Kick-off: caged ball toy quadcopter

We sell toys online under our own brand. Small quadcopters come back to us with broken propellers, or with photos of scratched walls. We need a quadcopter in a fixed, ball-shaped cage that a child of eight or over can fly indoors.

What it must do:
- Hold its height unaided, climb at half charge and flip on a fresh one.
- Back away from a hand or wall about 200 mm off, on any side or below.
- Show coloured light all round.
- Fly for 5 minutes on a charge.

Limits:
- It shares a parcel with its remote. Its space there is 170 x 170 mm and 120 mm high, packing included.
- Flying mass is 70 g at most, so that it does little harm when it hits something.
- A hand pressing on the top with 10 N must do no damage.
- It must survive a 1 m fall onto a hard floor. The battery must stay in through a knock of 100 times gravity.
- Customers must be able to change a propeller at home with a small screwdriver.
- Toy safety rules for this age apply in Europe and the United States.

It works with two things we already have: a 2.4 GHz twin-stick remote, and a USB lead that charges one 3.7 V lithium cell, outside the toy, through a two-pole BT2.0 plug. Neither is part of this job.

We plan 100,000 a year. The flyer, without remote and lead, should cost us no more than 9 dollars ex works.

The maker is a toy moulder with hand assembly. Its moulds open straight, without slides. Its line can solder loose circuit boards at the bench, but not inside a shell.

The designer's answer:

**Four rotors in a ball that fits the parcel**

The parcel space sets the outside. A full ball 150 mm across would also stand 150 mm high, and I have 120. So the cage is a dome of 69.5 mm radius on a rim, with a flattened bowl below. It stands 106 mm high on its feet. At 150 mm across it leaves 10 mm for packing on each side; a 170 mm ball would leave none.

The motors stand on a radius of 40.5 mm, so neighbours are 57 mm apart. With 48 mm propellers the discs clear each other by 9 mm. The tips reach 64.5 mm from the centre and miss the dome by about 3 mm. A 55 mm propeller would reach 68 mm, where the dome's inside is at 67.9. Moving the motors inward until the discs touch would win back only 1.6 mm.

**Lift against mass**

The bought parts add up to 26 g, of which the motors are 14 and the cell 8. I estimate 30 g of mouldings and 6 g of board, wires, screws and rubber, so 62 g in all. The specification states this mass; 50 g wouldn't even cover the bought parts and the mouldings. The mass limit decides the walls: at 1.2 mm the mouldings would approach 50 g and the toy would come near 80 g. I take 0.7 mm in polypropylene, which fills thin walls, is light, and bends where a stiffer plastic would crack.

Each rotor carries 0.062 x 9.81 / 4 = 0.15 N, or 0.18 N if the cage costs a sixth of the lift. Ideal power is 0.18^1.5 / √(2 x 1.2 x 0.00181) = 1.2 W. At half that efficiency and 23,000 rpm, the torque is about 1 mN m.

Brushless motors would run longer, but they need four speed controllers, and the 9 dollars rule them out. Gears would add wheels and bearings in every pod. I choose brushed coreless motors, 7 x 20 mm, with the propeller pressed straight on the 0.8 mm shaft. The winding gives 3.7 V / 5,760 rad/s = 0.64 mN m per ampere, so 1.4 mN m at its 2.2 A. The motor is rated at 0.9 mN m running and 3 at its peak, so by this estimate hover already slightly passes the running rating. Motor heat must be measured, but that doesn't raise the rating: before release the toy needs a motor rated for its hover torque with the closer cage on, or less mass. On a full cell the current limit holds each motor to 8.6 / 4 x 0.64 = 1.4 mN m, so I expect full throttle to lift 1.4 times the weight there and 1.2 times at half charge.

The motor's own bushes carry the shaft. Lift pushes the can up against a lip in its sleeve, so the press fit doesn't carry it.

**A cage that leaves a straight mould**

A closed ball can't come off a straight-opening tool, so it divides at the rim. Core and cavity meet in every window of the lattice. The same rule divides the hub at a height of 30 mm into a frame above and a belly below. With left and right halves, the motor sleeves would lie across the pull and their bores would need slides. At this volume, steel moulds for all the plastic pieces are easy to justify.

The dome has ribs 1.2 mm wide and 0.7 thick in four zigzag tiers. Four meridians with spines up to 2.7 mm deep carry a hand on the crown. The ribs beside the rotors are deepened on their outside, which keeps the blade gap. The bowl includes four tubular feet. The frame stands on these, and eight pegs locate the ends of its spokes.

**Seeing hands and walls**

Four infrared emitters look out above the rim, each in a black rubber sleeve that stops light leaking sideways. Four receivers beside them would mean four more pairs of wires along the spokes. I use one receiver on the flight board, under a clear lens. A 45° cone in the lens turns echoes from all sides down onto it. Polypropylene reflects totally beyond about 42°, so the cone needs no mirror coating, but the margin is small. Two more emitters and a second receiver look down through the belly.

The 32 mm flight board holds the barometer for height. It breathes through open-cell foam, which keeps out wind and light. A light strip lies in the rim's trough and shines through the 0.7 mm wall.

**The cell and its hatch**

The charging lead means that the cell must come out easily. A hatch with screws would be slow at every charge, so this one slides 8 mm and drops off. An 8 g cell at 100 times gravity pushes with 7.8 N. The foam pad over the cell adds 2 N and the hatch's own mass about 1 N, so I design for 11 N. Four hooks share it, 2.75 N each. At the hook's leg, 1.6 x 1.0 mm in section with a 1.1 mm lever, that makes about 13 MPa with the pull included, well under polypropylene's yield of about 30. A stop in the belly takes the cell's push toward the open end of the bay, so the snap tongue holds only the hatch.

Four motors at 2.2 A draw 8.8 A, and lights and logic add up to 0.4 A. Unlimited, full throttle would slightly pass the 9 A that plug and cell are each rated for, and rely on their burst ratings of 15 and 18 A. The controller therefore limits the motors to 9 - 0.4 = 8.6 A together, at the cost of a little lift. The controller also stops all motors when one stays above 3 A for 0.2 s, which is what a jammed blade does.

**Wires without soldering in the shell**

Motor leads run inside the arms. The rim sensors' leads lie in the open undersides of the spokes, held by clips. Twelve pairs end in keyed plugs that go into sockets under the board. On the board, only the switch, the echo receiver, the aerial and the battery pigtail are soldered by hand, while it is still loose.

Motors go up into the frame first, then lens, foam and board, then the rim sensors. The frame drops into the bowl and takes four screws up the feet. The belly's leads are plugged while it hangs below, and it then goes up between the feet with 1.9 mm to spare at each motor cup. Propellers, dome, cell and hatch follow. All 18 screws are the same 1.4 x 5 mm type, driven from below. To change a propeller, the customer takes out the dome's eight screws, pulls the old one off and presses on the new one.

**Check against the brief**

The model below doesn't yet have the closer cage, the hatch screw, ribs reshaped for a fall or motors that hover doesn't overload, and no flyer may be sold until it has them all. The tests below count only with them in place.

- Parcel space: met, 150 mm across and 106 mm high.
- Mass: met by estimate as modelled, 62 g against 70. Together these changes must take far less than the 8 g left: at 70 g, lift at half charge would fall to 1.2 x 62 / 70 = 1.06 times the weight, before what the closer ribs cost.
- Flight time: missed. 0.3 Ah at 5 A is 3.6 minutes to empty, so about 3.3 in use. A 450 mAh cell would add some 4 g, cut the lift margin to about 1.3 and still fall short. I keep the lift. Will the buyer take 3.3 minutes, less what the closer cage costs, or pay more than 9 dollars for brushless motors, whose flight time I'd have to work out?
- Climb and flips: to be tested in the cage. The margin is thin, and flips will want a fresh cell.
- Height hold, and hands and walls at 200 mm: to be tested. The closer ribs will block part of the echoes.
- Light all round: to be tested. 16 coloured lights stand round the rim, but how well they show through the white wall must be seen.
- 10 N on top: to be tested. I expect the dome to sink 3 mm and the bowl about 4 mm more, at about 20 MPa.
- 1 m fall: to be tested, but a straight-line sum predicts damage. A landing on the crown brings 0.062 x 9.81 x 1 = 0.6 J. At 10 N per 7 mm, stopping it takes about 42 N, which makes some 80 MPa against a yield of about 30. The ribs of dome and bowl must be reshaped to take up that energy, and the sum redone, before the moulds are cut.
- Battery in a knock: the hooks hold by calculation; to be tested with the snap.
- Propeller change: access is met, with one screwdriver; the pull that frees the press fit is to be tested.
- Charging lead: the connection is met, by the BT2.0 plug on the cell; the lead's charging current has yet to be checked against what the 300 mAh cell allows.
- Remote: to be tested, with the 2.4 GHz radio on the board and its 31 mm quarter-wave aerial.
- Safety rules: missed as modelled, and to be tested after the changes. The larger windows pass a finger, and a few newtons on one rib beside a rotor close the blade gap. The blades have rounded edges and the controller stops them, but the cage protects walls, not fingers. Closer ribs round and over the rotors, and under them on the frame, where belly and hatch can still pass below, must keep a child's finger off the blades even when pressed; what they cost in mass and lift has to be worked out. The hatch also opens without a tool, which the test house must judge first. A captive screw in a metal thread must lock it, though that slows each charge. Its place and travel have to be worked out: the hatch slides, so the loosened screw must draw back clear of the belly and still stay in the hatch.
- Cost: not costed; parts, moulding and assembly must be priced against the 9 dollars before release. Brushed direct drive, moulds without slides, one screw size for all but the hatch and plugged leads serve it; the closer cage and the hatch's screw and metal thread add to it.

design.py (build123d, millimetres) builds the pieces and their assembly, and ends with product, the parts list, where each made piece names the folder of its shop programs. Its other words: bodies: what moves as one, the first standing still; joins: how the copies of a body hold; joints: a tree, each at 0 in the pose drawn; holds_by: the pair that keeps a setting, or hand, or load; flexible: thin and springy; stops: copies that meet at the end of a range; cables: drawn only; order: each copy with the way it comes from, and how far; show: about six seconds of the product at work; yearly: how many are made in a year; spec: the ratings, loads, sizes and flows of such a product; drives: what moves each axis; balances: it walks, flies, swims or balances. Part 1 of 2:

FILE: design.py
"""Caged ball toy quadcopter. It stands on its feet; the hatch's end cap points to +X."""

from functools import cache
from math import cos, radians, sin, sqrt, tan
from typing import NamedTuple

from build123d import *


# ---- All mouldings
WALL = 0.7
DRAFT = 1.0
LONG_DRAFT = 0.6  # on ribs, bosses and deep tubes
SHUT_OFF = 0.4  # how far the steel of a window passes the lattice
PLAY = 0.1
SLIDE = 0.25  # play where two mouldings slide or locate
GRIP = 0.1  # interference of the press fits

# ---- Thread-forming screws 1.4 x 5
SCREW_D, SCREW_L, HEAD_D, HEAD_H = 1.4, 5.0, 2.7, 1.15
PILOT_D, PILOT_DEPTH, CLEAR_D, COUNTERBORE_D, BOSS_D = 1.1, 4.8, 1.5, 3.0, 3.0

# ---- Rim
RIM_R, RIM_BOTTOM, RIM_TOP, RIM_IN_R, RIM_IN_TOP = 75.0, 32.0, 37.0, 72.3, 34.5
RIM_EDGE, RIM_SCREW_R, RIM_SCREWS = 0.4, 68.7, 8
RIM_SCREW_ANGLE = 180 / RIM_SCREWS
FLANGE_IN_R, FLANGE_OUT_R = 73.0, 74.7
LIP_L, LIP_DEPTH = 5.0, 0.7  # spigots of the dome in the rim's trough
LUG_R, LUG_L, LUG_T = 72.95, 3.0, 1.05  # beside each rotor a lug of the rim props a spigot against a push from outside
STRIP_W, STRIP_T, STRIP_GAP, STRIP_LEDS = 3.5, 0.3, 3.0, 16
CHIP_W, CHIP_T = 2.0, 0.6


# ---- Lattice
class Tier(NamedTuple):
    """One row of zigzag ribs on a sphere, between a wide and a narrow hoop."""
    centre: float  # height of the sphere's centre
    radius: float  # of its outside
    wide: float  # inner radius of the hoop toward the rim
    narrow: float  # outer radius of the hoop toward the pole
    peaks: int
    side: int  # +1 dome, -1 bowl
    rib: float = 1.2  # width of the ribs


# The cage guards walls and furniture; its larger windows pass a finger. 10 N sinks the crown 3 mm, at 20 MPa.
# Beside a rotor, nearly 6 N on one rib or 8 N on two closes the gap to the blades, and the controller then stops the motors.
RIB_T = 0.7
DOME_R = 69.5
DOME_TIERS = (
    Tier(RIM_TOP, DOME_R + RIB_T, FLANGE_IN_R, 66.3, 16, 1),
    Tier(RIM_TOP, DOME_R, 65.3, 56.7, 8, 1),
    Tier(RIM_TOP, DOME_R, 55.6, 43.5, 8, 1),
    Tier(RIM_TOP, DOME_R, 42.1, 28.0, 8, 1),
)
CROWN = Tier(RIM_TOP, DOME_R, 26.4, 5.0, 4, 1)
BOWL_TIERS = (Tier(46.5, 73.7, RIM_IN_R, 65.6, 8, -1, rib=1.3), Tier(97.0, 106.0, 64.1, 53.0, 8, -1, rib=1.3))
SPINE_W, SPINE_H, SPINE_R = 1.1, 2.7, 52.0  # under the meridians, deepest at the crown
GUARD_H, GUARD_KNEE, GUARD_ROUND = 1.2, 48.0, 30.0  # the four ribs beside each rotor are this much deeper
POST_WEB_TOP, NODE_WEB_D, NODE_WEB_REACH = 44.0, 16.0, 1.4  # webs in the forks at the screw posts, and where the meridians cross the first hoop
CROWN_FLAT_R, RING_IN_R = 4.0, 49.6
BOWL_NODE_Z = 33.5  # where the bowl's ribs meet the rim
MERIDIAN_W, DOME_POST_W, BOWL_POST_W, BOWL_RIB_W = 3.4, 3.6, 4.8, 2.2
COLUMN_D, COLUMN_WEB = 4.2, 1.2
GUSSET_W, GUSSET_H, GUSSET_REACH = 1.6, 2.8, 1.2
HOOD_IN_R, HOOD_SLIT = 69.2, (71.0, 72.2)

# ---- Feet, and the pegs that carry the ends of the spokes
FOOT_R, FOOT_D, FOOT_BORE, FOOT_TOP, FOOT_WAIST = 50.5, 5.6, 4.2, 32.0, 4.3
PEG_R, PEG_Y, PEG_D, PEG_BOTTOM, PEG_TOP, PEG_WEB = 66.3, 6.8, 2.4, 25.0, 39.0, 0.8

# ---- Hub, arms and pods
HUB_R, HUB_BOTTOM, SEAM, HUB_TOP, HUB_EDGE, HUB_HOLE_D = 21.5, 7.0, 30.0, 43.0, 1.8, 28.5
BELLY_DRAFT = 2.5
MOTOR_R, ARM_ANGLE = 40.5, 45.0
ARM_ROOT, ARM_END, ARM_ROOT_W, ARM_END_W, ARM_EDGE = 17.0, 38.0, 8.0, 4.8, 1.8
ARM_ROOT_TOP, ARM_END_TOP = 41.5, 38.0
ARM_BOTTOM, ARM_KNEE, ARM_END_BOTTOM, KNEE_ROUND, CUP_BLEND = 23.0, 31.0, 17.0, 6.0, 2.0
ARM_SCREW_R = 25.0
SPIGOT_H, WIRE_WAY, ARM_BOSS_TOP, ARM_WEB_T = 0.8, 1.4, 39.8, 3.0
POD_D, POD_BOTTOM, POD_EDGE, POD_COLLAR, POD_STEP = 10.6, 16.0, 2.6, 34.5, 1.0
POD_SLEEVE_D, POD_TOP, POD_LIP_D, POD_SLOT_W, POD_SLOT_Z = 8.8, 47.0, 5.6, 1.4, 39.5
POD_VENT_D, POD_VENT_R, PIP_D = 1.7, 3.3, 1.0
SEAT_R, SEAT_W, SEAT_GUIDE = 2.5, 0.9, 2.8  # four ribs in each cup bear the can and grip its lower end
POD_LAND = 2.4  # the slotted top of the sleeve grips the can over this length
LINK_W, LINK_TOP = 4.8, 35.4
EAR_D, EAR_STEP, EAR_CAP_D, EAR_TOP, EAR_EDGE = 6.7, 34.0, 5.4, 37.5, 1.5

# ---- Spokes and rim sensors
SPOKE_W, SPOKE_BOTTOM, SPOKE_TOP = 4.6, 38.8, 42.6
CLIP_R, CLIP_L, CLIP_REACH = 46.7, 3.0, 2.0
CASE_IN_R, CASE_W, CASE_BOTTOM, CASE_TOP, SOCKET_D = 57.0, 9.6, 35.0, 44.2, 4.1
CASE_OUT_R = PEG_R + SOCKET_D / 2
SENSOR_Z, SENSOR_R = 40.0, 65.0  # SENSOR_R: back of the LED's flange

# ---- T-1 3/4 (5 mm) optical parts and their sleeves
LED_D, LED_L, LED_FLANGE_D, LED_FLANGE_T, LEG_PITCH, LEG_T, LEG_L = 5.0, 8.6, 5.8, 1.0, 2.54, 0.5, 4.0
SLEEVE_D, SLEEVE_BORE, SLEEVE_L = 6.0, 4.9, 8.7
SLEEVE_SQUEEZE = 0.3  # in the end wall of a sensor case
PORT_RECEIVER, PORT_CLEAR, PORT_SINGLE = (-5.5, -14.8), (3.3, -15.2), (0.0, 15.0)
SLEEVE_TIP = 1.5  # above the soles
PORT_TOP, PORT_SEAT, PORT_WEB = 11.3, 2.9, 4.0
PORT_SHOULDER = SLEEVE_TIP + SLEEVE_L

# ---- Battery box and hatch
BOX_L, BOX_W, BOX_CORNER, BOX_EDGE, CAP_X = 50.4, 25.6, 2.0, 1.2, 20.8
BAY_X, BAY_W = -16.2, 21.8
BAY_TOP, COAMING_TOP, COAMING_SOLID, ROOF_W = 18.4, 11.3, 15.2, 7.0  # the bay has low walls, and a strip for a roof
HATCH_T, HATCH_GAP, HATCH_TRAVEL = 0.8, 0.2, 8.0
HOOK_XS, HOOK_L, HOOK_REACH = (-14.2, 15.7), 1.6, 1.0
HOOK_T, RAIL_T, RAIL_GAP, RAIL_END = 1.0, 0.9, (-7.4, -4.0), 17.3  # the rear hooks go in through the gap
RAIL_LEAD, SHUT_PLAY, SHUT_L = 0.3, 0.1, 3.0  # over the last of its travel the rails take up the hatch's play
TONGUE_W, TONGUE_L, TONGUE_T, TONGUE_Z = 10.0, 7.7, 0.9, 8.55
RIDGE_X, RIDGE_H, BARB, BARB_ANGLE = -21.3, 0.8, 0.7, 60  # the barb lets go at about 10 N, and at 5 N with no cell in
BAR_X, BAR_W, BAR_L, BAR_H = -15.0, 1.6, 15.6, 3.0
THUMB_X, THUMB_SIZE, THUMB_DEPTH, THUMB_PITCH, THUMB_RIB = 15.2, (7.6, 13.0), 0.25, 3.3, (1.0, 8.6, 0.6)
CELL_SIZE, CELL_X, CELL_Z = (33.0, 17.0, 7.5), 0.7, 9.5
CELL_PAD_SIZE, CELL_PAD_X = (11.5, 7.0, 2.0), 3.5  # polyurethane foam of 25 kPa at its squeeze of 30%: 2 N
CELL_PLAY, BRIDGE_XS, BRIDGE_T, RUNNER_YS, STOP_Y, STOP_Z = 0.3, (-3.0, 10.0), 1.0, (-6.0, 0.0, 6.0), 5.5, 11.0
PAD_CORNER = 1.0  # of the foam pads
BRACKET_Y, BRACKET_FOOT, BRACKET_NOSE = 6.2, 3.2, 3.0  # two brackets reach over the cell's rear end
JACK_SIZE, PLUG_SIZE, PLUG_IN, PLUG_PITCH = (7.0, 6.4, 4.2), (8.0, 5.0, 3.0), 4.0, 2.0  # envelopes of a BT2.0 connector
JACK_X = 4.0  # the socket lies on the roof strip, and comes 30 mm out of the box on its pigtail to be plugged

# ---- Lens, board and switch
LENS_R, LENS_IN_R, LENS_FACETS, LENS_ROWS = 15.5, 14.5, 16, (0, 20, 40, 60, 78)
PRISM_WELL_D, PRISM_Z = 4.0, 8.0  # the conical floor of this well mirrors the rim's echoes down on the receiver
BOARD_D, BOARD_T, BOARD_Z = 32.0, 0.8, 37.2
BOARD_TOP = BOARD_Z + BOARD_T
BOARD_SCREW_R, BOARD_SCREW_ANGLE, BOARD_HOLE_D = 13.4, 22.5, 1.6
REST_ANGLE, REST_L, REST_LAP = 135.0, 2.0, 0.8  # two ribs keep the board from rocking on its screws
EYE_SIZE, EYE_LENS_D, EYE_LENS_H = (5.0, 7.0, 2.8), 4.0, 2.0  # Minicast receiver
EYE_LEG_H, EYE_NECK, EYE_HOLE_D = 6.5, 1.5, 0.9
EYE_Y = -EYE_NECK - EYE_SIZE[1] / 2  # of its legs
BAROMETER_AT, BARO_PAD_SIZE, BARO_GAP, BARO_POCKET = (-11.5, 0.0), (5.0, 5.0, 4.0), 3.0, 1.5  # dry open-cell foam, squeezed 25%
SWITCH_SIZE, SWITCH_Y, KNOB_W, KNOB_L, SWITCH_TRAVEL = (8.6, 4.4, 4.4), -13.4, 2.0, 8.0, 2.0

# ---- Lead sockets under the board: Pico-EZmate, two poles, mated from below
LEAD_SOCKET_SIZE, LEAD_PLUG_SIZE, LEAD_KEY, LEAD_PITCH = (4.5, 4.2, 1.4), (3.5, 3.0, 1.3), 0.6, 1.2  # envelopes
LEAD_MATED_H, SOCKET_R = 1.65, 13.0

# ---- Coreless motor 7 x 20, and propellers
# With a sixth of the lift lost to the cage, the toy should hover at 23,000 rpm and 5 A from the cell, for 3 to 4 minutes.
# Full throttle lifts 1.4 times its weight on a full cell, 1.2 at half charge.
MOTOR_D, MOTOR_L, SHAFT_D, SHAFT_OUT, SHAFT_GRIP = 7.0, 20.0, 0.8, 6.2, 0.03
MOTOR_Z = POD_TOP - WALL - MOTOR_L
PROP_Z, PROP_HUB_D, PROP_NECK_D, PROP_HUB_H, PROP_BLADE_Z = 48.2, 4.6, 4.0, 6.8, 3.8
PROP_R, BLADE_CAMBER, BLADE_BLANK = 24.0, 1.2, 5.5
BLADE_EDGE, BLADE_ROUND = 0.6, 0.25  # no thinner edge would fill
BLADE_WIDTHS = ((1.0, 3.0), (5.0, 5.6), (10.0, 7.8), (15.0, 8.8), (19.0, 8.4), (22.5, 6.0))  # radius, chord in plan
BLADE_SECTIONS = ((0.0, 28, 0.9), (6.0, 26, 0.9), (12.0, 19, 0.8), (18.0, 13, 0.8), (25.0, 9, 0.8))  # radius, angle, thickness
PROP_ANGLES = (50, 122, 76, 17)

ON_FLOOR = (Align.CENTER, Align.CENTER, Align.MIN)


# ---------------------------------------------------------------- Sketches and features used throughout
def lean(height, draft=DRAFT):
    """How far a drafted wall moves over that height."""
    return abs(height) * tan(radians(draft))


def polar(r, angle, across=0.0):
    """The point r out along that angle, and so far to its left."""
    a = radians(angle)
    return r * cos(a) - across * sin(a), r * sin(a) + across * cos(a)


def outline(*corners, on=Plane.XZ):
    """A sketch through the corners; a third number rounds that corner."""
    with BuildSketch(on) as sketch:
        Polygon(*[c[:2] for c in corners], align=None)
        for u, v, *radius in corners:
            if radius and radius[0] > 0:
                fillet(sketch.vertices().sort_by_distance((u, v, 0))[0], radius[0])
    return sketch.sketch


def channel(x, width, base, crest, edge=0.0, y=0.0):
    """The section at x of a drafted bar: that wide at its base, with round edges at its crest."""
    half, top = width / 2, width / 2 - lean(crest - base, LONG_DRAFT)
    return outline((y - half, base), (y + half, base), (y + top, crest, edge), (y - top, crest, edge), on=Plane.YZ.offset(x))


def arch(x, width, base):
    """The section at x of a slot, open below, that closes round a rim sensor."""
    half = width / 2
    foot = half + lean(SENSOR_Z - base)
    with BuildSketch(Plane.YZ.offset(x)) as sketch:
        with BuildLine():
            Polyline((-half, SENSOR_Z), (-foot, base), (foot, base), (half, SENSOR_Z))
            ThreePointArc((half, SENSOR_Z), (0, SENSOR_Z + half), (-half, SENSOR_Z))
        make_face()
    return sketch.sketch


def pin(d, root, tip, draft=LONG_DRAFT, lead=0.0):
    """A drafted round boss or hole about Z, d across at its root; lead chamfers its tip."""
    r = d / 2 - lean(tip - root, draft)
    end = [(r, tip - lead * (1 if tip > root else -1)), (r - lead, tip)] if lead else [(r, tip)]
    with BuildPart() as part:
        revolve(outline((0, root), (d / 2, root), *end, (0, tip)))
    return part.part


def block(x0, x1, y0, y1, root, tip, draft=LONG_DRAFT, corner=0.0):
    """A drafted rib, pad or pocket that has those sizes at its root."""
    way = 1 if tip > root else -1
    with BuildPart() as part:
        with BuildSketch(Plane(origin=((x0 + x1) / 2, (y0 + y1) / 2, root), x_dir=(1, 0, 0), z_dir=(0, 0, way))) as plan:
            Rectangle(abs(x1 - x0), abs(y1 - y0))
            if corner:
                fillet(plan.vertices(), corner)
        extrude(amount=abs(tip - root), taper=draft)
    return part.part


def pilot(face):
    """The hole for a screw that enters that face from below, with its lead-in."""
    r, lead = PILOT_D / 2, (CLEAR_D - PILOT_D) / 2
    with BuildPart() as part:
        revolve(outline((0, face), (r + lead, face), (r, face + lead), (r - lean(PILOT_DEPTH, LONG_DRAFT), face + PILOT_DEPTH), (0, face + PILOT_DEPTH)))
    return part.part


def counterbore(mouth, seat, d=COUNTERBORE_D):
    """The way of a screw from below: a drafted bore, d across at the seat, and the hole through its floor."""
    r, clear = d / 2, CLEAR_D / 2
    with BuildPart() as part:
        revolve(outline((0, mouth), (r + lean(seat - mouth, LONG_DRAFT), mouth), (r, seat), (clear, seat), (clear, seat + WALL), (0, seat + WALL)))
    return part.part


def round_axis(feature, count, start=0.0):
    """Copies of a feature, evenly spaced about Z."""
    return [feature.rotate(Axis.Z, start + k * 360 / count) for k in range(count)]


# ---------------------------------------------------------------- Lattice
def on_tier(tier, r, depth=0.0):
    """(r, z) on the tier's sphere, that deep under its outside."""
    return r, tier.centre + tier.side * sqrt(max((tier.radius - depth) ** 2 - r * r, 0))


def hoop_wall(tier, r, faces_out):
    """The outer and inner corner of a hoop's wall at r, drafted toward the mould half that forms it."""
    slope = lean(on_tier(tier, r)[1] - on_tier(tier, r, RIB_T)[1])
    return on_tier(tier, r - slope * faces_out), on_tier(tier, r + slope * (not faces_out), RIB_T)


def node(tier, r, angle):
    """Where ribs meet a hoop, seen from the tier's centre."""
    middle = tier.radius - RIB_T / 2
    rise = BOWL_NODE_Z - tier.centre if r == RIM_IN_R else on_tier(tier, r, RIB_T / 2)[1] - tier.centre
    return Vector(*polar(sqrt(middle ** 2 - rise ** 2), angle), rise)


def zone(tier, outside, inside):
    """The tier's belt between its two hoops, standing out of the lattice by so much on each side."""
    def wall(r, faces_out):
        if r >= tier.radius - RIB_T or r == RIM_IN_R:
            slope = 0
        else:
            (r0, z0), (r1, z1) = hoop_wall(tier, r, faces_out)
            slope = (r1 - r0) / (z1 - z0)
        z = on_tier(tier, r, RIB_T * faces_out)[1]
        return [(r + slope * (level - z), level) for level in (tier.centre, tier.centre + tier.side * (tier.radius + outside))]

    with BuildPart() as part:
        with BuildSketch(Plane.XZ):
            with Locations((0, tier.centre)):
                Circle(tier.radius + outside)
                Circle(tier.radius - RIB_T - inside, mode=Mode.SUBTRACT)
            add(outline(*wall(tier.wide, False), *wall(tier.narrow, True)[::-1], on=Plane.XY), mode=Mode.INTERSECT)
        revolve()
    return part.part.rotate(Axis.Z, 180)


def rib_flank(tier, valley, peak, toward):
    """The flank of the rib from one angle on the wide hoop to another on the narrow one; toward +1 it looks at the pole."""
    normal = node(tier, tier.wide, valley).cross(node(tier, tier.narrow, peak)).normalized()
    normal *= toward * tier.side * (1 if normal.Z > 0 else -1)
    return Plane(origin=Vector(0, 0, tier.centre) + normal * tier.rib / 2, z_dir=normal)


def post_flank(tier, width, hand, toward):
    """One drafted flank of an upright rib that lies on +X and is that wide at half height."""
    height = tier.centre + (node(tier, tier.wide, 0).Z + node(tier, tier.narrow, 0).Z) / 2
    return Plane(origin=(0, hand * width / 2, height), z_dir=(0, hand, toward * tier.side * lean(1, LONG_DRAFT)))


def window(belt, *flanks):
    """What lies of a belt in front of all the flanks."""
    with BuildPart() as part:
        add(belt)
        for flank in flanks:
            split(bisect_by=flank)
    return part.part


@cache
def gables(tier, post=0.0):
    """The windows that point to the pole, which the core forms; a post divides each in two."""
    half = 180 / tier.peaks
    belt, flanks = zone(tier, SHUT_OFF, RIB_T), [rib_flank(tier, hand * half, 0, -1) for hand in (1, -1)]
    shapes = [window(belt, *flanks, post_flank(tier, post, hand, -1)) for hand in (1, -1)] if post else [window(belt, *flanks)]
    return [copy for shape in shapes for copy in round_axis(shape, tier.peaks, half)]


@cache
def notches(tier, posts):
    """The windows that point to the rim, which the cavity forms; posts: the widths of the ribs that divide them, in turn."""
    half, found = 180 / tier.peaks, []
    belt = window(zone(tier, RIB_T, SHUT_OFF), *(Plane(origin=(0, 0, 0), z_dir=(*polar(1, hand * (90 - half)), 0)) for hand in (1, -1)))
    for k, post in enumerate(posts):
        flanks = [rib_flank(tier, 0, hand * half, 1) for hand in (1, -1)] + [Plane.XY.offset(POST_WEB_TOP)] * (post == DOME_POST_W)
        shapes = [window(belt, *flanks, post_flank(tier, post, hand, 1)) for hand in (1, -1)] if post else [window(belt, *flanks)]
        found += [copy for shape in shapes for copy in round_axis(shape, tier.peaks // len(posts), 2 * half * k)]
    return found


def skin_line(tiers, depth, start, end):
    """The outside (depth 0) or inside (depth RIB_T) of a cage half in section: an arc on each sphere, a step across the hoop between."""
    first, second, corner = tiers[0], tiers[1], bool(depth)
    ends = ((first, start, hoop_wall(first, first.narrow, True)[corner]), (second, hoop_wall(second, second.wide, False)[corner], on_tier(second, end, depth)))
    with BuildLine() as line:
        for tier, a, b in ends:
            ThreePointArc(a, on_tier(tier, (a[0] + b[0]) / 2, depth), b)
        Line(ends[0][2], ends[1][1])
    return line.line


def ball(tier, depth):
    """The whole sphere of a tier, that deep under its outside."""
    with BuildPart() as part:
        with Locations((0, 0, tier.centre)):
            Sphere(tier.radius - depth, rotation=(0, 0, 180))
    return part.part


# ---------------------------------------------------------------- Dome
def beside_rotors(feature):
    """Copies of a feature of the skirt that is drawn about +X, for the two peaks beside each rotor."""
    return [copy for hand in (1, -1) for copy in round_axis(feature, 4, ARM_ANGLE + hand * 180 / DOME_TIERS[0].peaks)]


def skirt_flanks(toward):
    """The flanks of the two ribs that meet in a peak on +X."""
    skirt = DOME_TIERS[0]
    return [rib_flank(skirt, hand * 180 / skirt.peaks, 0, toward) for hand in (1, -1)]


def round_webs(windows, way):
    """The second tier's windows, less the webs at the meridians; way +1 drafts these toward the cavity, -1 toward the core."""
    tier = DOME_TIERS[1]
    z = on_tier(tier, tier.wide)[1]
    web = pin(NODE_WEB_D, z - way * NODE_WEB_D / 2, z + way * NODE_WEB_D / 2).moved(Pos(tier.wide - NODE_WEB_REACH + NODE_WEB_D / 2, 0))
    return [shape - round_axis(web, 4) for shape in windows]


@cache
def dome_windows():
    """(those of the core, those of the cavity)"""
    skirt, second, *upper = DOME_TIERS
    of_core = gables(skirt) + round_webs(gables(second), -1)
    of_cavity = notches(skirt, (MERIDIAN_W, DOME_POST_W, 0, DOME_POST_W)) + round_webs(notches(second, (MERIDIAN_W, 0)), 1)
    for tier in upper:
        of_core += gables(tier)
        of_cavity += notches(tier, (MERIDIAN_W, 0))
    sides = [Plane(origin=way * MERIDIAN_W / 2, z_dir=way) for way in (Vector(1, 0, 0), Vector(0, 1, 0))]
    return of_core, of_cavity + round_axis(window(zone(CROWN, RIB_T, SHUT_OFF), *sides), CROWN.peaks)


@cache
def guard_windows():
    """The gables beside the rotors, as deep as their ribs."""
    return beside_rotors(window(zone(DOME_TIERS[0], GUARD_H + RIB_T, RIB_T), *skirt_flanks(-1)))


def guard_ribs():
    """What deepens the ribs beside the rotors: on their outside, so that the blades keep their gap, and running out at the hoop."""
    skirt = DOME_TIERS[0]
    foot, end = skirt.radius + GUARD_H, on_tier(skirt, skirt.narrow - PLAY, -PLAY)
    with BuildPart() as belt:
        revolve(outline((0, RIM_TOP), (foot, RIM_TOP), (foot - lean(GUARD_KNEE - RIM_TOP), GUARD_KNEE, GUARD_ROUND), end, (0, end[1])))
        add(ball(skirt, RIB_T / 2).rotate(Axis.Z, 180), mode=Mode.SUBTRACT)
    fork = window(belt.part.rotate(Axis.Z, 180), *(flank.reverse() for flank in skirt_flanks(1)))
    return beside_rotors(fork)


def spines():
    """Crescent ribs under the four meridians."""
    (r, z), top = on_tier(CROWN, SPINE_R, RIB_T / 2), RIM_TOP + DOME_R
    upper, lower = (0, top - RIB_T / 2), (0, top - RIB_T - SPINE_H)
    with BuildPart() as part:
        with BuildSketch(Plane.XZ):
            with BuildLine():
                for crest in (upper, lower):
                    TangentArc(crest, (r, z), tangent=(1, 0))
                Line(upper, lower)
            make_face()
        revolve()
        across = block(-DOME_R, DOME_R, -SPINE_W / 2, SPINE_W / 2, top, z - WALL)
        add(across + across.rotate(Axis.Z, 90), mode=Mode.INTERSECT)
    return part.part


def dome_line(depth):
    return skin_line(DOME_TIERS, depth, (DOME_TIERS[0].radius - depth, RIM_TOP), CROWN_FLAT_R)


@cache
def sensor_way():
    """The room for a rim sensor under its hood."""
    with BuildPart() as part:
        extrude(arch(HOOD_IN_R - 1, SLEEVE_D + PLAY, RIM_TOP), RIM_R - HOOD_IN_R + 2, dir=(1, 0, 0))
    return part.part


@cache
def dome_fittings():
    """The flange, with all that ties it to the lattice: gussets, screw posts, hoods and spigots."""
    skirt, deck = DOME_TIERS[0], RIM_TOP + WALL
    heel, toe = DOME_R - PLAY, FLANGE_IN_R + GUSSET_REACH
    with BuildPart() as gusset:
        extrude(outline((heel, RIM_TOP), (toe, RIM_TOP), (toe, deck), (heel, RIM_TOP + GUSSET_H)), GUSSET_W / 2, both=True)
    with BuildPart() as post:
        high = on_tier(skirt, RIM_SCREW_R - BOSS_D / 2 - RIB_T / 2, RIB_T / 2)[1]
        d = BOSS_D + 2 * lean(high - RIM_TOP, LONG_DRAFT)
        add(block(RIM_SCREW_R - d / 2, RIM_R, -d / 2, d / 2, high, RIM_TOP, corner=d / 2 - PLAY))
        add(ball(skirt, RIB_T / 2), mode=Mode.INTERSECT)
        with Locations((RIM_SCREW_R, 0)):
            add(pilot(RIM_TOP), mode=Mode.SUBTRACT)
    with BuildPart() as hood:
        extrude(arch(HOOD_IN_R, SLEEVE_D + PLAY + 2 * WALL, RIM_TOP), FLANGE_OUT_R - HOOD_IN_R + PLAY, dir=(1, 0, 0))
        add(block(*HOOD_SLIT, -SLEEVE_D, SLEEVE_D, SENSOR_Z + SLEEVE_D, SENSOR_Z), mode=Mode.SUBTRACT)
    with BuildPart() as part:
        revolve(outline((FLANGE_IN_R, RIM_TOP), (FLANGE_OUT_R, RIM_TOP), (FLANGE_OUT_R, deck - RIM_EDGE / 2), (FLANGE_OUT_R - RIM_EDGE, deck), (FLANGE_IN_R, deck)))
        add(round_axis(gusset.part, RIM_SCREWS, RIM_SCREW_ANGLE) + round_axis(gusset.part, 4, ARM_ANGLE))
        add(round_axis(post.part, RIM_SCREWS, RIM_SCREW_ANGLE))
        add(round_axis(hood.part, 4))
        outer = RIM_R - WALL - 2 * PLAY
        add(round_axis(block(outer - WALL, outer, -LIP_L / 2, LIP_L / 2, RIM_TOP, RIM_TOP - LIP_DEPTH, 5), RIM_SCREWS, RIM_SCREW_ANGLE))
        inner = LUG_R + PLAY
        add(round_axis(block(inner, inner + WALL, -LUG_L / 2, LUG_L / 2, RIM_TOP, RIM_TOP - LIP_DEPTH, 5), 4, ARM_ANGLE))
    return part.part


@cache
def make_dome():
    with BuildPart() as dome:
        with BuildSketch(Plane.XZ):
            with BuildLine():
                add([dome_line(0), dome_line(RIB_T)])
                Line((DOME_R, RIM_TOP), (DOME_R + RIB_T, RIM_TOP))
                top, under = on_tier(CROWN, CROWN_FLAT_R), on_tier(CROWN, CROWN_FLAT_R, RIB_T)
                Polyline(top, (0, top[1]), (0, under[1]), under)
            make_face()
        revolve()
        add(guard_ribs())
        for windows in (guard_windows(), *dome_windows()):
            add(windows, mode=Mode.SUBTRACT)
        add(spines())
        add(dome_fittings())
        add(round_axis(sensor_way(), 4), mode=Mode.SUBTRACT)
        with PolarLocations(RIM_SCREW_R, RIM_SCREWS, RIM_SCREW_ANGLE):
            add(pilot(RIM_TOP), mode=Mode.SUBTRACT)
    return dome.part


# ---------------------------------------------------------------- Bowl
@cache
def bowl_windows():
    """(those of the core, those of the cavity)"""
    upper, lower = BOWL_TIERS
    return gables(upper, BOWL_POST_W) + gables(lower), notches(upper, (0,)) + notches(lower, (BOWL_RIB_W,))


def bowl_line(depth):
    upper = BOWL_TIERS[0]
    start = (sqrt((upper.radius - depth) ** 2 - (upper.centre - RIM_IN_TOP) ** 2), RIM_IN_TOP) if depth else on_tier(upper, RIM_IN_R)
    return skin_line(BOWL_TIERS, depth, start, RING_IN_R)


def peg_web(y, floor=None):
    """The web that ties a peg to the rim; with floor, the room below it down to there."""
    upper = BOWL_TIERS[0]
    heel = sqrt(upper.radius ** 2 - (upper.centre - PEG_BOTTOM) ** 2 - y * y) - RIB_T / 2
    toe = sqrt(RIM_IN_R ** 2 - y * y) + WALL / 2
    under = [(PEG_R, PEG_BOTTOM), (heel, PEG_BOTTOM), (toe, RIM_BOTTOM + WALL)]
    rest = [(toe, CASE_BOTTOM), (PEG_R, CASE_BOTTOM)] if floor is None else [(toe, floor), (PEG_R, floor)]
    with BuildPart() as part:
        extrude(outline(*under, *rest, on=Plane.XZ.offset(-y)), PEG_WEB / 2, both=True)
        if floor is None:
            add(block(PEG_R - PEG_D, RIM_R, y - PEG_WEB / 2, y + PEG_WEB / 2, PEG_BOTTOM, CASE_BOTTOM), mode=Mode.INTERSECT)
    return part.part


@cache
def bowl_fittings():
    """The rim's trough and lugs, screw columns, pegs, feet and the pips on the bottom ring."""
    (upper, lower), trough = BOWL_TIERS, RIM_BOTTOM + WALL
    with BuildPart() as column:
        low = on_tier(upper, RIM_SCREW_R - COLUMN_D / 2 - RIB_T / 2, RIB_T / 2)[1]
        d = COLUMN_D + 2 * lean(RIM_TOP - low, LONG_DRAFT)
        with Locations((RIM_SCREW_R, 0)):
            add(pin(d, low, RIM_TOP))
        add(block(RIM_SCREW_R, RIM_R, -COLUMN_WEB / 2, COLUMN_WEB / 2, low, RIM_TOP))
        add(ball(upper, RIB_T / 2), mode=Mode.INTERSECT)
        add(pin(2 * RIM_IN_R + WALL, 0, RIM_TOP, 0), mode=Mode.INTERSECT)
    with BuildPart() as pegs:
        for y in (PEG_Y, -PEG_Y):
            with Locations((PEG_R, y)):
                add(pin(PEG_D + 2 * lean(CASE_BOTTOM - PEG_BOTTOM, LONG_DRAFT), PEG_BOTTOM, PEG_TOP, lead=0.4))
            add(peg_web(y))
    with BuildPart() as foot:
        add(pin(FOOT_D, FOOT_WAIST, FOOT_TOP, lead=0.3))
        add(pin(FOOT_D, FOOT_WAIST, 0, lead=0.2))
    with BuildPart() as part:
        outer, inner = RIM_R - lean(RIM_TOP - RIM_BOTTOM), RIM_R - WALL
        revolve(outline((RIM_IN_R, RIM_BOTTOM), (outer - RIM_EDGE, RIM_BOTTOM), (outer, RIM_BOTTOM + RIM_EDGE), (RIM_R, RIM_TOP), (inner, RIM_TOP),
            (inner - lean(RIM_TOP - trough), trough),
                        (RIM_IN_R + WALL, trough), (RIM_IN_R + WALL, RIM_IN_TOP), (RIM_IN_R, RIM_IN_TOP)))
        add(round_axis(column.part, RIM_SCREWS, RIM_SCREW_ANGLE))
        add(round_axis(pegs.part, 4))
        add(round_axis(block(LUG_R - LUG_T, LUG_R, -LUG_L / 2, LUG_L / 2, BOWL_NODE_Z, RIM_TOP), 4, ARM_ANGLE))
        with PolarLocations(FOOT_R, 4, ARM_ANGLE):
            add(foot.part)
        r, z = on_tier(lower, (RING_IN_R + lower.narrow) / 2)
        with PolarLocations(r, 4):
            add(pin(1.5 * PIP_D, z + RIB_T * 0.7, z - PIP_D / 2, 15))
    return part.part


@cache
def bowl_screw_ways():
    in_foot = counterbore(0, FOOT_TOP - WALL, FOOT_BORE - 2 * lean(FOOT_TOP - WALL, LONG_DRAFT)).moved(Pos(FOOT_R, 0))
    in_rim = counterbore(HUB_BOTTOM, RIM_TOP - WALL, HEAD_D + 2 * PLAY).moved(Pos(RIM_SCREW_R, 0))
    return round_axis(in_foot, 4, ARM_ANGLE) + round_axis(in_rim, RIM_SCREWS, RIM_SCREW_ANGLE)


@cache
def make_bowl():
    upper, lower = BOWL_TIERS
    with BuildPart() as bowl:
        with BuildSketch(Plane.XZ):
            with BuildLine():
                outside, inside = bowl_line(0), bowl_line(RIB_T)
                add([outside, inside])
                Polyline(on_tier(upper, RIM_IN_R), (RIM_IN_R, RIM_IN_TOP), tuple(inside.vertices().sort_by(Axis.Y)[-1]))
                Line(on_tier(lower, RING_IN_R), on_tier(lower, RING_IN_R, RIB_T))
            make_face()
        revolve()
        for windows in bowl_windows():
            add(windows, mode=Mode.SUBTRACT)
        add(bowl_fittings())
        add(bowl_screw_ways(), mode=Mode.SUBTRACT)
    return bowl.part


# ---------------------------------------------------------------- Frame: hub top, arms, motor sleeves, ears and spokes
def arm_bar(inset, *ridge):
    """Half of an arm, from the seam to its ridge line (r, z), tapered in plan and rounded along the ridge."""
    root, end, way = ARM_ROOT_W / 2 - inset, ARM_END_W / 2 - inset, 1 if ridge[0][1] > SEAM else -1
    with BuildPart() as part:
        plan = outline((ARM_ROOT, -root), (ARM_END, -end), (ARM_END, end), (ARM_ROOT, root), on=Plane(origin=(0, 0, SEAM), x_dir=(1, 0, 0), z_dir=(0, 0, way)))
        extrude(plan, SEAM - HUB_BOTTOM, taper=LONG_DRAFT)
        extrude(outline(*ridge, (ARM_END, SEAM), (ARM_ROOT, SEAM)), ARM_ROOT_W, both=True, mode=Mode.INTERSECT)
        along = part.edges().filter_by(lambda e: abs((e % 0.5).X) > 0.5 and abs(e.center().Z - SEAM) > 1)
        fillet(along, ARM_EDGE - inset)
    return part.part


@cache
def frame_body(inset):
    """The frame's outside, or what lies that far inside it."""
    with BuildPart() as arm:
        add(arm_bar(inset, (ARM_ROOT, ARM_ROOT_TOP - inset), (ARM_END, ARM_END_TOP - inset)))
        extrude(channel(MOTOR_R, LINK_W - 2 * inset, SEAM, LINK_TOP - inset, ARM_EDGE - inset), FOOT_R - MOTOR_R, dir=(1, 0, 0))
        split(bisect_by=Plane(origin=(FOOT_R - EAR_D / 2 + 3 * (WALL - inset), 0, SEAM), z_dir=(-1, 0, -lean(1))))
        collar, sleeve, top, step = POD_D / 2 - inset, POD_SLEEVE_D / 2 - inset, POD_TOP - inset, POD_COLLAR - inset
        seat = sleeve - (POD_SLEEVE_D / 2 - WALL - (MOTOR_D - GRIP) / 2) * inset / WALL
        land = [(sleeve, top - POD_LAND - WALL), (seat, top - POD_LAND)] if inset else []
        with BuildPart(mode=Mode.PRIVATE) as pod:
            revolve(outline((0, SEAM), (collar, SEAM), (collar - lean(step - SEAM), step), (sleeve + lean(top - step - POD_STEP, LONG_DRAFT), step + POD_STEP),
                            *land, (seat, top, WALL / 2 - inset), (0, top)))
        with Locations((MOTOR_R, 0)):
            add(pod.part)
        with BuildPart(mode=Mode.PRIVATE) as ear:
            if inset:
                add(pin(EAR_D - 2 * inset, SEAM, FOOT_TOP + WALL - inset))
            else:
                revolve(outline((0, SEAM), (EAR_D / 2, SEAM), (EAR_D / 2 - lean(EAR_STEP - SEAM), EAR_STEP, WALL / 2), (EAR_CAP_D / 2, EAR_STEP),
                                (EAR_CAP_D / 2 - lean(EAR_TOP - EAR_STEP), EAR_TOP, EAR_EDGE), (0, EAR_TOP)))
        with Locations((FOOT_R, 0)):
            add(ear.part)
    with BuildPart() as spoke:
        extrude(channel(ARM_ROOT, SPOKE_W - 2 * inset, SPOKE_BOTTOM, SPOKE_TOP - inset, WALL * 0.75 - inset), CASE_IN_R - ARM_ROOT + 2 * WALL, dir=(1, 0, 0))
        add(block(CASE_IN_R + inset, PEG_R, inset - CASE_W / 2, CASE_W / 2 - inset, CASE_BOTTOM, CASE_TOP - inset, corner=max(WALL / 2 - inset, 0)))
        half = SOCKET_D / 2 - inset  # the ends of the cross piece take the pegs
        add(block(PEG_R - half, PEG_R + half, -PEG_Y - half, PEG_Y + half, CASE_BOTTOM, CASE_TOP - inset, corner=half - PLAY))
    with BuildPart() as part:
        revolve(outline((0, SEAM), (HUB_R - inset, SEAM), (HUB_R - inset - lean(HUB_TOP - inset - SEAM), HUB_TOP - inset, HUB_EDGE - inset), (0, HUB_TOP - inset)))
        add(round_axis(arm.part, 4, ARM_ANGLE))
        add(round_axis(spoke.part, 4))
    return part.part


@cache
def frame_openings():
    """(those that the core forms from below, those that the cavity forms from above)"""
    with BuildPart() as under_spoke:  # vents the barometer and lets the wires be laid in
        extrude(channel(ARM_ROOT, SPOKE_W + 2 * PLAY + 2 * lean(SPOKE_BOTTOM - SEAM, LONG_DRAFT), SEAM, SPOKE_BOTTOM), CASE_IN_R - ARM_ROOT + 2 * WALL,
                dir=(1, 0, 0))
    with BuildPart() as sensor:
        extrude(arch(SENSOR_R - 2 * WALL, LEG_PITCH + 2 * LEG_T, CASE_BOTTOM), 2 * WALL, dir=(1, 0, 0))
    with BuildPart() as end_wall:
        extrude(arch(CASE_OUT_R - 2 * WALL, SLEEVE_D - SLEEVE_SQUEEZE, CASE_BOTTOM), 3 * WALL, dir=(1, 0, 0))
    pilots = [pilot(SEAM - SPIGOT_H).moved(Pos(ARM_SCREW_R, 0)), pilot(FOOT_TOP).moved(Pos(FOOT_R, 0))]
    below = [copy for shape in (under_spoke.part, sensor.part, end_wall.part) for copy in round_axis(shape, 4)]
    below += [copy for shape in pilots for copy in round_axis(shape, 4, ARM_ANGLE)]

    with BuildPart() as pod:
        add(pin(POD_LIP_D, POD_TOP, POD_TOP - WALL))
        half = POD_SLOT_W / 2
        for angle in (-90, 0, 90):
            add(block(POD_LIP_D / 2 - WALL / 2, POD_D / 2, -half, half, POD_TOP, POD_SLOT_Z).rotate(Axis.Z, angle))
    side, clip_top = WALL - SPOKE_W / 2, SPOKE_BOTTOM + WALL
    over_clip = block(CLIP_R - CLIP_L / 2 - PLAY, CLIP_R + CLIP_L / 2 + PLAY, side - PLAY / 2, side + CLIP_REACH + PLAY, SPOKE_TOP, clip_top)
    with BuildPart() as well:  # takes a boss of the lens
        add(pin(BOSS_D + 3 * PLAY, HUB_TOP, BOARD_TOP + WALL))
        add(pin(CLEAR_D, BOARD_TOP + WALL, BOARD_TOP, 0))
    half = BARO_PAD_SIZE[0] / 2
    over_pad = block(-half, half, -half, half, HUB_TOP, BOARD_TOP + BARO_PAD_SIZE[2], 0, PAD_CORNER).moved(Pos(*BAROMETER_AT))
    above = [over_pad] + round_axis(pod.part.moved(Pos(MOTOR_R, 0)), 4, ARM_ANGLE) + round_axis(over_clip, 4)
    return below, above + round_axis(well.part.moved(Pos(BOARD_SCREW_R, 0)), 2, BOARD_SCREW_ANGLE)


@cache
def make_frame():
    below, above = frame_openings()
    with BuildPart() as frame:
        add(frame_body(0))
        add(block(-BOX_L / 2, BOX_L / 2, -BOX_W / 2, BOX_W / 2, SEAM, SEAM + WALL, corner=BOX_CORNER))  # roof of the battery box
        add(frame_body(WALL), mode=Mode.SUBTRACT)
        add(pin(HUB_HOLE_D, HUB_TOP - WALL, HUB_TOP), mode=Mode.SUBTRACT)
        with PolarLocations(BOARD_SCREW_R, 2, BOARD_SCREW_ANGLE):  # board posts
            add(pin(BOSS_D + 3 * PLAY + 2 * WALL, HUB_TOP, BOARD_TOP))
        rest = BOARD_D / 2 - REST_LAP
        add(round_axis(block(rest, rest + REST_L, -WALL / 2, WALL / 2, HUB_TOP - WALL, BOARD_TOP), 2, REST_ANGLE))
        with PolarLocations(ARM_SCREW_R, 4, ARM_ANGLE):
            add(pin(BOSS_D, ARM_BOSS_TOP, SEAM - SPIGOT_H, lead=0.2))
        # Webs brace the arm bosses, through which the belly ties the slotted hub together; the motor leads pass under them
        web = block(ARM_SCREW_R - WALL / 2, ARM_SCREW_R + WALL / 2, -ARM_ROOT_W / 2, ARM_ROOT_W / 2, ARM_ROOT_TOP, SEAM + WIRE_WAY)
        add(round_axis(web.rotate(Axis.Z, ARM_ANGLE) & frame_body(WALL / 2), 4))
        r = SENSOR_R - WALL - PLAY  # the LED's flange bears on this rib
        add(round_axis(block(r, r + WALL, WALL / 2 - CASE_W / 2, CASE_W / 2 - WALL / 2, CASE_TOP - WALL / 2, SPOKE_BOTTOM), 4))
        with Locations(BAROMETER_AT):  # pocket for the barometer's pad
            half, floor = BARO_PAD_SIZE[0] / 2, BOARD_TOP + BARO_GAP
            add(block(-half - WALL, half + WALL, -half - WALL, half + WALL, HUB_TOP, floor - BARO_POCKET, corner=PAD_CORNER + WALL))
            add(block(-half, half, -half, half, floor - BARO_POCKET, floor, 0, PAD_CORNER), mode=Mode.SUBTRACT)
        add(below + above, mode=Mode.SUBTRACT)
        side = WALL - SPOKE_W / 2
        add(round_axis(block(CLIP_R - CLIP_L / 2, CLIP_R + CLIP_L / 2, side - WALL / 2, side + CLIP_REACH, SPOKE_BOTTOM, SPOKE_BOTTOM + WALL, 0), 4))
    return frame.part


# ---------------------------------------------------------------- Belly: hub bottom, battery bay, arms and motor cups
@cache
def box_body(inset):
    """The battery box, whose +X end is the hatch's cap."""
    with BuildPart() as part:
        add(block(inset - BOX_L / 2, BOX_L / 2 - inset, inset - BOX_W / 2, BOX_W / 2 - inset, SEAM, HUB_BOTTOM + inset, DRAFT, BOX_CORNER - inset))
        fillet(part.faces().sort_by(Axis.Z)[0].edges(), BOX_EDGE - inset)
    return part.part


def cap_joint(gap=0.0):
    """The drafted plane between belly and cap; it looks at the cap."""
    return Plane(origin=(CAP_X + gap, 0, SEAM), z_dir=(1, 0, -lean(1)))


def cap_room():
    return window(block(CAP_X - WALL, BOX_L / 2 + WALL, -BOX_W / 2 - WALL, BOX_W / 2 + WALL, 0, SEAM, 0), cap_joint())


@cache
def belly_body(inset):
    """The belly's outside, or what lies that far inside it."""
    with BuildPart() as arm:
        add(arm_bar(inset, (ARM_ROOT, ARM_BOTTOM + inset), (ARM_KNEE + inset / 2, ARM_BOTTOM + inset, KNEE_ROUND + inset), (ARM_END, ARM_END_BOTTOM + 1.4 * inset)))
        with BuildPart(mode=Mode.PRIVATE) as cup:
            r, floor = POD_D / 2 - inset, POD_BOTTOM + inset
            revolve(outline((0, SEAM), (r, SEAM), (r - lean(SEAM - floor, 2 * DRAFT), floor, POD_EDGE - inset), (0, floor)))
        with Locations((MOTOR_R, 0)):
            add(cup.part)
        if not inset:
            fillet(arm.edges(Select.NEW), CUP_BLEND)
    with BuildPart() as centre:
        r, floor = HUB_R - inset, HUB_BOTTOM + inset
        revolve(outline((0, SEAM), (r, SEAM), (r - lean(SEAM - floor, BELLY_DRAFT), floor, BOX_EDGE - inset), (0, floor)))
        add(box_body(inset))
    with BuildPart() as part:
        add(centre.part)
        add(round_axis(arm.part, 4, ARM_ANGLE))
    return part.part


def hook_places():
    return [(x, hand) for x in HOOK_XS for hand in (1, -1)]


RAIL_Y = BAY_W / 2 - HATCH_GAP - HOOK_REACH + SLIDE
RAIL_TOP = HUB_BOTTOM + HATCH_T + SLIDE + RAIL_T
CELL_END, CELL_ROOM_TOP, ROOF_TOP = CELL_X + CELL_SIZE[0] / 2, CELL_Z + CELL_SIZE[2] + CELL_PLAY, BAY_TOP + WALL
STOP_X = CELL_END + CELL_PLAY
SLEEVED_PORTS, SLEEVED_TOP = (PORT_SINGLE, PORT_RECEIVER), PORT_SHOULDER + PORT_SEAT


def bay():
    """The opening in the floor, up to the top of the rails."""
    return block(BAY_X, BOX_L / 2, -BAY_W / 2, BAY_W / 2, HUB_BOTTOM, RAIL_TOP)


@cache
def cell_room():
    """The room of the cell with its lead-in, the way of its lead, and the way of the front hooks under the stop."""
    half, end = CELL_SIZE[1] / 2 + CELL_PLAY, BRIDGE_XS[-1] + BRIDGE_T
    with BuildPart() as part:
        add(block(BAY_X, end, -half, half, HUB_BOTTOM, CELL_ROOM_TOP))
        add(block(BRIDGE_XS[0] - 3 * BRIDGE_T, end, -half, half, COAMING_TOP, RAIL_TOP, -25))
        add(block(end - BRIDGE_T, BOX_L / 2, -STOP_Y, STOP_Y, HUB_BOTTOM, CELL_ROOM_TOP))
        add(block(RAIL_END, BOX_L / 2, -BAY_W / 2, BAY_W / 2, HUB_BOTTOM, STOP_Z))
    return part.part


def port_bore(top, sleeved):
    """The seat of an optical part, whose flange lies on top; a sleeve goes in from below, up to a shoulder."""
    r, wide = (LED_D - GRIP) / 2, (SLEEVE_D - GRIP) / 2
    mouth = [(r + PLAY, HUB_BOTTOM), (r, top - PORT_SEAT)]
    if sleeved:
        mouth = [(wide + 2 * PLAY, HUB_BOTTOM), (wide + lean(PORT_SEAT), PORT_SHOULDER - PORT_SEAT), (wide, PORT_SHOULDER), (r + lean(PORT_SEAT), PORT_SHOULDER)]
    with BuildPart() as part:
        revolve(outline((0, HUB_BOTTOM), *mouth, (r, top), (0, top)))
    return part.part


@cache
def belly_openings():
    """(those that the cavity forms from below, those that the core forms from above)"""
    below = [port_bore(SLEEVED_TOP, True).moved(Pos(*at)) for at in SLEEVED_PORTS] + [port_bore(PORT_TOP, False).moved(Pos(*PORT_CLEAR))]
    below += round_axis(counterbore(ARM_BOTTOM, SEAM - SPIGOT_H - WALL).moved(Pos(ARM_SCREW_R, 0)), 4, ARM_ANGLE)
    for angle in (-90, 0, 90):
        vent = pin(POD_VENT_D, POD_BOTTOM, POD_BOTTOM + POD_EDGE).moved(Pos(MOTOR_R, 0) * Pos(*polar(POD_VENT_R, angle)))
        below += round_axis(vent, 4, ARM_ANGLE)
    return below, round_axis(pin(BOSS_D, SEAM, SEAM - SPIGOT_H).moved(Pos(ARM_SCREW_R, 0)), 4, ARM_ANGLE)


def motor_seat():
    """The ribs of one cup: a step under the can, and crests with a lead-in that grip it."""
    crest, top, lead = (MOTOR_D - GRIP) / 2, MOTOR_Z + SEAT_GUIDE, WALL / 2
    with BuildPart() as rib:
        add(block(SEAT_R, POD_D / 2, -SEAT_W / 2, SEAT_W / 2, POD_BOTTOM, top))
        extrude(outline((0, MOTOR_Z), (crest, MOTOR_Z), (crest, top - 2 * lead), (crest + lead, top), (0, top)), SEAT_W, both=True, mode=Mode.SUBTRACT)
    return round_axis(rib.part, 4, 45)


def cradle():
    """The low walls of the bay, and what holds the cell: two bridges and a front stop under the roof strip, and two brackets behind."""
    side = BAY_W / 2 - PLAY / 2
    with BuildPart() as bracket:
        add(block(BAY_X - BRACKET_FOOT, BAY_X + BRACKET_NOSE, -BRIDGE_T / 2, BRIDGE_T / 2, HUB_BOTTOM, ROOF_TOP))
        split(bisect_by=Plane(origin=(BAY_X - BRACKET_FOOT, 0, HUB_BOTTOM), z_dir=(1, 0, -lean(1, 5))))
    with BuildPart() as part:
        for hand in (1, -1):
            add(block(BAY_X - WALL, CAP_X + WALL, hand * side, hand * (side + WALL + PLAY), HUB_BOTTOM, COAMING_TOP))
            add(block(BAY_X - WALL - PLAY, BAY_X + PLAY, hand * BRACKET_Y, hand * BOX_W / 2, HUB_BOTTOM, RAIL_TOP))
            for start, end in ((COAMING_SOLID, CAP_X + WALL), (BAY_X - WALL - PLAY, -COAMING_SOLID)):
                add(block(start, end, hand * side, hand * (BOX_W / 2 + WALL), HUB_BOTTOM, COAMING_TOP))
            with Locations((0, hand * BRACKET_Y)):
                add(bracket.part)
        for x in BRIDGE_XS:
            add(block(x - BRIDGE_T / 2, x + BRIDGE_T / 2, -side - WALL, side + WALL, RAIL_TOP, ROOF_TOP))
        add(block(STOP_X, STOP_X + BRIDGE_T, -BOX_W / 2, BOX_W / 2, STOP_Z, ROOF_TOP))
        add(block(BRIDGE_XS[0], STOP_X + BRIDGE_T / 2, -ROOF_W / 2, ROOF_W / 2, BAY_TOP, ROOF_TOP, 0))
    return part.part


def rails():
    """The hatch's plate slides under them and its hooks on top; their ends are chamfered on both sides."""
    under, shut = RAIL_TOP - RAIL_T, HUB_BOTTOM + HATCH_T + SHUT_PLAY

    def end(x, way):
        root = x - way * 2 * RAIL_LEAD
        return [(root, under), (x, under + RAIL_LEAD), (x, RAIL_TOP - RAIL_LEAD), (root, RAIL_TOP)][::way]

    rear = [(BAY_X - WALL / 2, shut), (BAY_X + SHUT_L, shut), (BAY_X + 2 * SHUT_L, under), *end(RAIL_GAP[0], 1), (BAY_X - WALL / 2, RAIL_TOP)]
    front = end(RAIL_GAP[1], -1) + end(RAIL_END, 1)
    with BuildPart() as part:
        for corners in (rear, front):
            extrude(outline(*corners, on=Plane.XZ.offset(-RAIL_Y)), (BAY_W + WALL) / 2 - RAIL_Y, dir=(0, 1, 0))
        mirror(about=Plane.XZ)
    return part.part

@cache
def make_belly():
    below, above = belly_openings()
    floor = HUB_BOTTOM + WALL
    with BuildPart() as arm_boss:
        add(pin(COUNTERBORE_D + 2 * WALL + 2 * PLAY, ARM_BOTTOM, SEAM))
        add(block(-ARM_WEB_T / 2, ARM_WEB_T / 2, -ARM_ROOT_W / 2, ARM_ROOT_W / 2, ARM_BOTTOM, SEAM))
    with BuildPart() as inner:  # all
        add(cradle())
        with PolarLocations(MOTOR_R, 4, ARM_ANGLE):
            add(motor_seat())
        with PolarLocations(ARM_SCREW_R, 4, ARM_ANGLE):
            add(arm_boss.part)
        with Locations(*SLEEVED_PORTS):
            add(pin(SLEEVE_D + 2 * WALL, HUB_BOTTOM, PORT_SHOULDER + WALL))
            add(pin(LED_D + 2 * WALL, HUB_BOTTOM, SLEEVED_TOP))
        with Locations(PORT_CLEAR):
            add(pin(LED_D + 2 * WALL, HUB_BOTTOM, PORT_TOP))
        for x, y in (*SLEEVED_PORTS, PORT_CLEAR):
            way = 1 if y > 0 else -1
            add(block(x - PORT_WEB / 2, x + PORT_WEB / 2, way * (BAY_W + WALL) / 2, way * HUB_R, HUB_BOTTOM, PORT_SHOULDER))
        add(belly_body(WALL / 2), mode=Mode.INTERSECT)
    with BuildPart() as belly:
        add(belly_body(0))
        add(belly_body(WALL), mode=Mode.SUBTRACT)
        add(inner.part)
        for room in (bay(), cell_room(), cap_room(), below + above):
            add(room, mode=Mode.SUBTRACT)
        add(rails())
        with PolarLocations(MOTOR_R, 4, ARM_ANGLE):
            add(pin(PIP_D, POD_BOTTOM, POD_BOTTOM - PIP_D / 4, 30))
        back = RIDGE_X - RIDGE_H / 2
        ridge = outline((back - RIDGE_H / tan(radians(BARB_ANGLE)), floor), (RIDGE_X + 2 * RIDGE_H, floor), (back + RIDGE_H, floor + RIDGE_H), (back, floor + RIDGE_H))
        extrude(ridge, TONGUE_W / 2, both=True)  # the tongue snaps over it
        for hand, top in ((1, BOARD_Z), (-1, BOARD_Z - SWITCH_SIZE[2] / 2 - KNOB_W)):  # tabs that close the slots under two spokes
            with BuildSketch(Plane.XY.offset(SEAM)):
                Circle(HUB_R)
                Circle(HUB_R - WALL, mode=Mode.SUBTRACT)
                with Locations((0, hand * HUB_R)):
                    Rectangle(SPOKE_W, HUB_R, mode=Mode.INTERSECT)
            extrude(amount=top - SEAM, taper=LONG_DRAFT)
    return belly.part


# ---------------------------------------------------------------- Hatch
HATCH_TOP = HUB_BOTTOM + HATCH_T
HATCH_Y = BAY_W / 2 - HATCH_GAP
HATCH_X = BAY_X + HATCH_GAP


def hook_windows():
    """The notches through which the cavity forms the undersides of the hooks."""
    return [block(x - HOOK_L / 2, x + HOOK_L / 2, hand * (HATCH_Y - HOOK_REACH), hand * (HATCH_Y + HATCH_GAP), HUB_BOTTOM, RAIL_TOP, 0)
            for x, hand in hook_places()]


@cache
def make_hatch():
    with BuildPart() as hatch:
        add(box_body(0))
        add(box_body(WALL), mode=Mode.SUBTRACT)
        split(bisect_by=cap_joint(HATCH_GAP))
        split(bisect_by=Plane.XY.offset(SEAM - HATCH_GAP), keep=Keep.BOTTOM)
        add(block(HATCH_X, BOX_L / 2 - 2 * BOX_EDGE, -HATCH_Y, HATCH_Y, HUB_BOTTOM, HATCH_TOP, 0))
        lead = outline((HATCH_X, HATCH_TOP - RAIL_LEAD), (HATCH_X + 2 * RAIL_LEAD, HATCH_TOP), (HATCH_X, HATCH_TOP))
        extrude(lead, BAY_W / 2, both=True, mode=Mode.SUBTRACT)  # leads the plate under the rails
        for x, hand in hook_places():  # hooks
            add(block(x - HOOK_L / 2, x + HOOK_L / 2, hand * (HATCH_Y - HOOK_REACH - HOOK_T), hand * HATCH_Y, HATCH_TOP, RAIL_TOP + HOOK_T, 0))
        add(hook_windows(), mode=Mode.SUBTRACT)
        tip, top, heel = HATCH_X - TONGUE_L, TONGUE_Z + TONGUE_T, RIDGE_X - RIDGE_H / 2 - PLAY / 2
        drop = TONGUE_Z - (HUB_BOTTOM + WALL + RIDGE_H - BARB)
        tongue = outline((HATCH_X, HATCH_TOP - RAIL_LEAD), (HATCH_X + 3 * TONGUE_T, HATCH_TOP - RAIL_LEAD), (HATCH_X + TONGUE_T, top), (tip, top), (tip, TONGUE_Z), (tip + 1.5 * drop, TONGUE_Z - drop),
                         (heel - drop / tan(radians(BARB_ANGLE)), TONGUE_Z - drop), (heel, TONGUE_Z), (HATCH_X, TONGUE_Z))
        extrude(tongue, TONGUE_W / 2, both=True)  # snap tongue
        for y in RUNNER_YS:  # runners carry the cell and stiffen the plate
            runner = outline((HATCH_X + WALL, HATCH_TOP), (CELL_END + 2 * WALL, HATCH_TOP), (CELL_END, CELL_Z), (HATCH_X + 4 * WALL, CELL_Z), on=Plane.XZ.offset(y))
            extrude(runner, WALL / 2, both=True)
        bar = outline((-BAR_L / 2, HUB_BOTTOM), (BAR_L / 2, HUB_BOTTOM), (BAR_L / 2 - lean(BAR_H, 5), HUB_BOTTOM - BAR_H, BAR_H / 2),
                      (lean(BAR_H, 5) - BAR_L / 2, HUB_BOTTOM - BAR_H, BAR_H / 2), on=Plane.YZ.offset(BAR_X))
        extrude(bar, BAR_W / 2, both=True)
        with BuildSketch(Plane.XY.offset(HUB_BOTTOM)):
            with Locations((THUMB_X, 0)):
                SlotOverall(THUMB_SIZE[1], THUMB_SIZE[0], rotation=90)
        extrude(amount=THUMB_DEPTH, taper=45, mode=Mode.SUBTRACT)
        width, length, height = THUMB_RIB
        for x in (THUMB_X - THUMB_PITCH, THUMB_X, THUMB_X + THUMB_PITCH):
            add(block(x - width / 2, x + width / 2, -length / 2, length / 2, HUB_BOTTOM + THUMB_DEPTH, HUB_BOTTOM - height, 5, width / 3))
        add(pin(PIP_D, HUB_BOTTOM, HUB_BOTTOM - PIP_D / 4, 30))
    return hatch.part


# ---------------------------------------------------------------- Lens
def prism_well():
    """A bore from the top that ends in a 45 degree cone; light from the side meets it past the critical angle."""
    r, tip = PRISM_WELL_D / 2, PRISM_Z + WALL
    with BuildPart() as part:
        revolve(outline((0, tip), (r, tip + r), (r + lean(LENS_R - tip - r), LENS_R), (0, LENS_R)))
    return part.part


@cache
def make_lens():
    corners = [(*polar(LENS_R * cos(radians(up)), (k + row / 2) * 360 / LENS_FACETS), LENS_R * sin(radians(up)))
               for row, up in enumerate(LENS_ROWS) for k in range(LENS_FACETS)]
    foot = BOARD_TOP + WALL - HUB_TOP
    with BuildPart() as bosses:
        with PolarLocations(BOARD_SCREW_R, 2, BOARD_SCREW_ANGLE):
            add(pin(BOSS_D + 2 * lean(LENS_R, LONG_DRAFT), LENS_R, 0))
        add(pin(PRISM_WELL_D + 2 * WALL + 2 * lean(LENS_R - PRISM_Z), LENS_R, PRISM_Z, DRAFT))
        Sphere(LENS_IN_R + WALL / 2, mode=Mode.INTERSECT)
        with PolarLocations(BOARD_SCREW_R, 2, BOARD_SCREW_ANGLE):
            add(pin(BOSS_D, 0, foot, lead=0.2))
    with BuildPart() as lens:
        ConvexPolyhedron(corners, align=None)
        Sphere(LENS_IN_R, mode=Mode.SUBTRACT)
        add(bosses.part)
        add(prism_well(), mode=Mode.SUBTRACT)
        with PolarLocations(BOARD_SCREW_R, 2, BOARD_SCREW_ANGLE):
            add(pilot(foot), mode=Mode.SUBTRACT)
    return lens.part


# ---------------------------------------------------------------- Propellers
def blade_blank(hand, bottom=None):
    """The twisted, cambered sheet of a blade, which thins toward both edges; with bottom, all that lies between its mean line and that height."""
    sections = []
    for r, pitch, thickness in BLADE_SECTIONS:
        rise = hand * BLADE_BLANK * tan(radians(pitch))
        mean = ((-BLADE_BLANK, -rise - BLADE_CAMBER, BLADE_EDGE), (0, 0, thickness), (BLADE_BLANK, rise - BLADE_CAMBER, BLADE_EDGE))
        line = [(y, PROP_BLADE_Z + z + (t / 2 if bottom is None else 0)) for y, z, t in mean]
        under = [(y, PROP_BLADE_Z + z - t / 2 if bottom is None else bottom) for y, z, t in mean]
        with BuildSketch(Plane.YZ.offset(r)) as section:
            with BuildLine():
                ThreePointArc(*line)
                Line(line[2], under[2])
                ThreePointArc(*under) if bottom is None else Line(under[2], under[0])
                Line(under[0], line[0])
            make_face()
        sections.append(section.sketch)
    with BuildPart() as part:
        loft(sections)
    return part.part
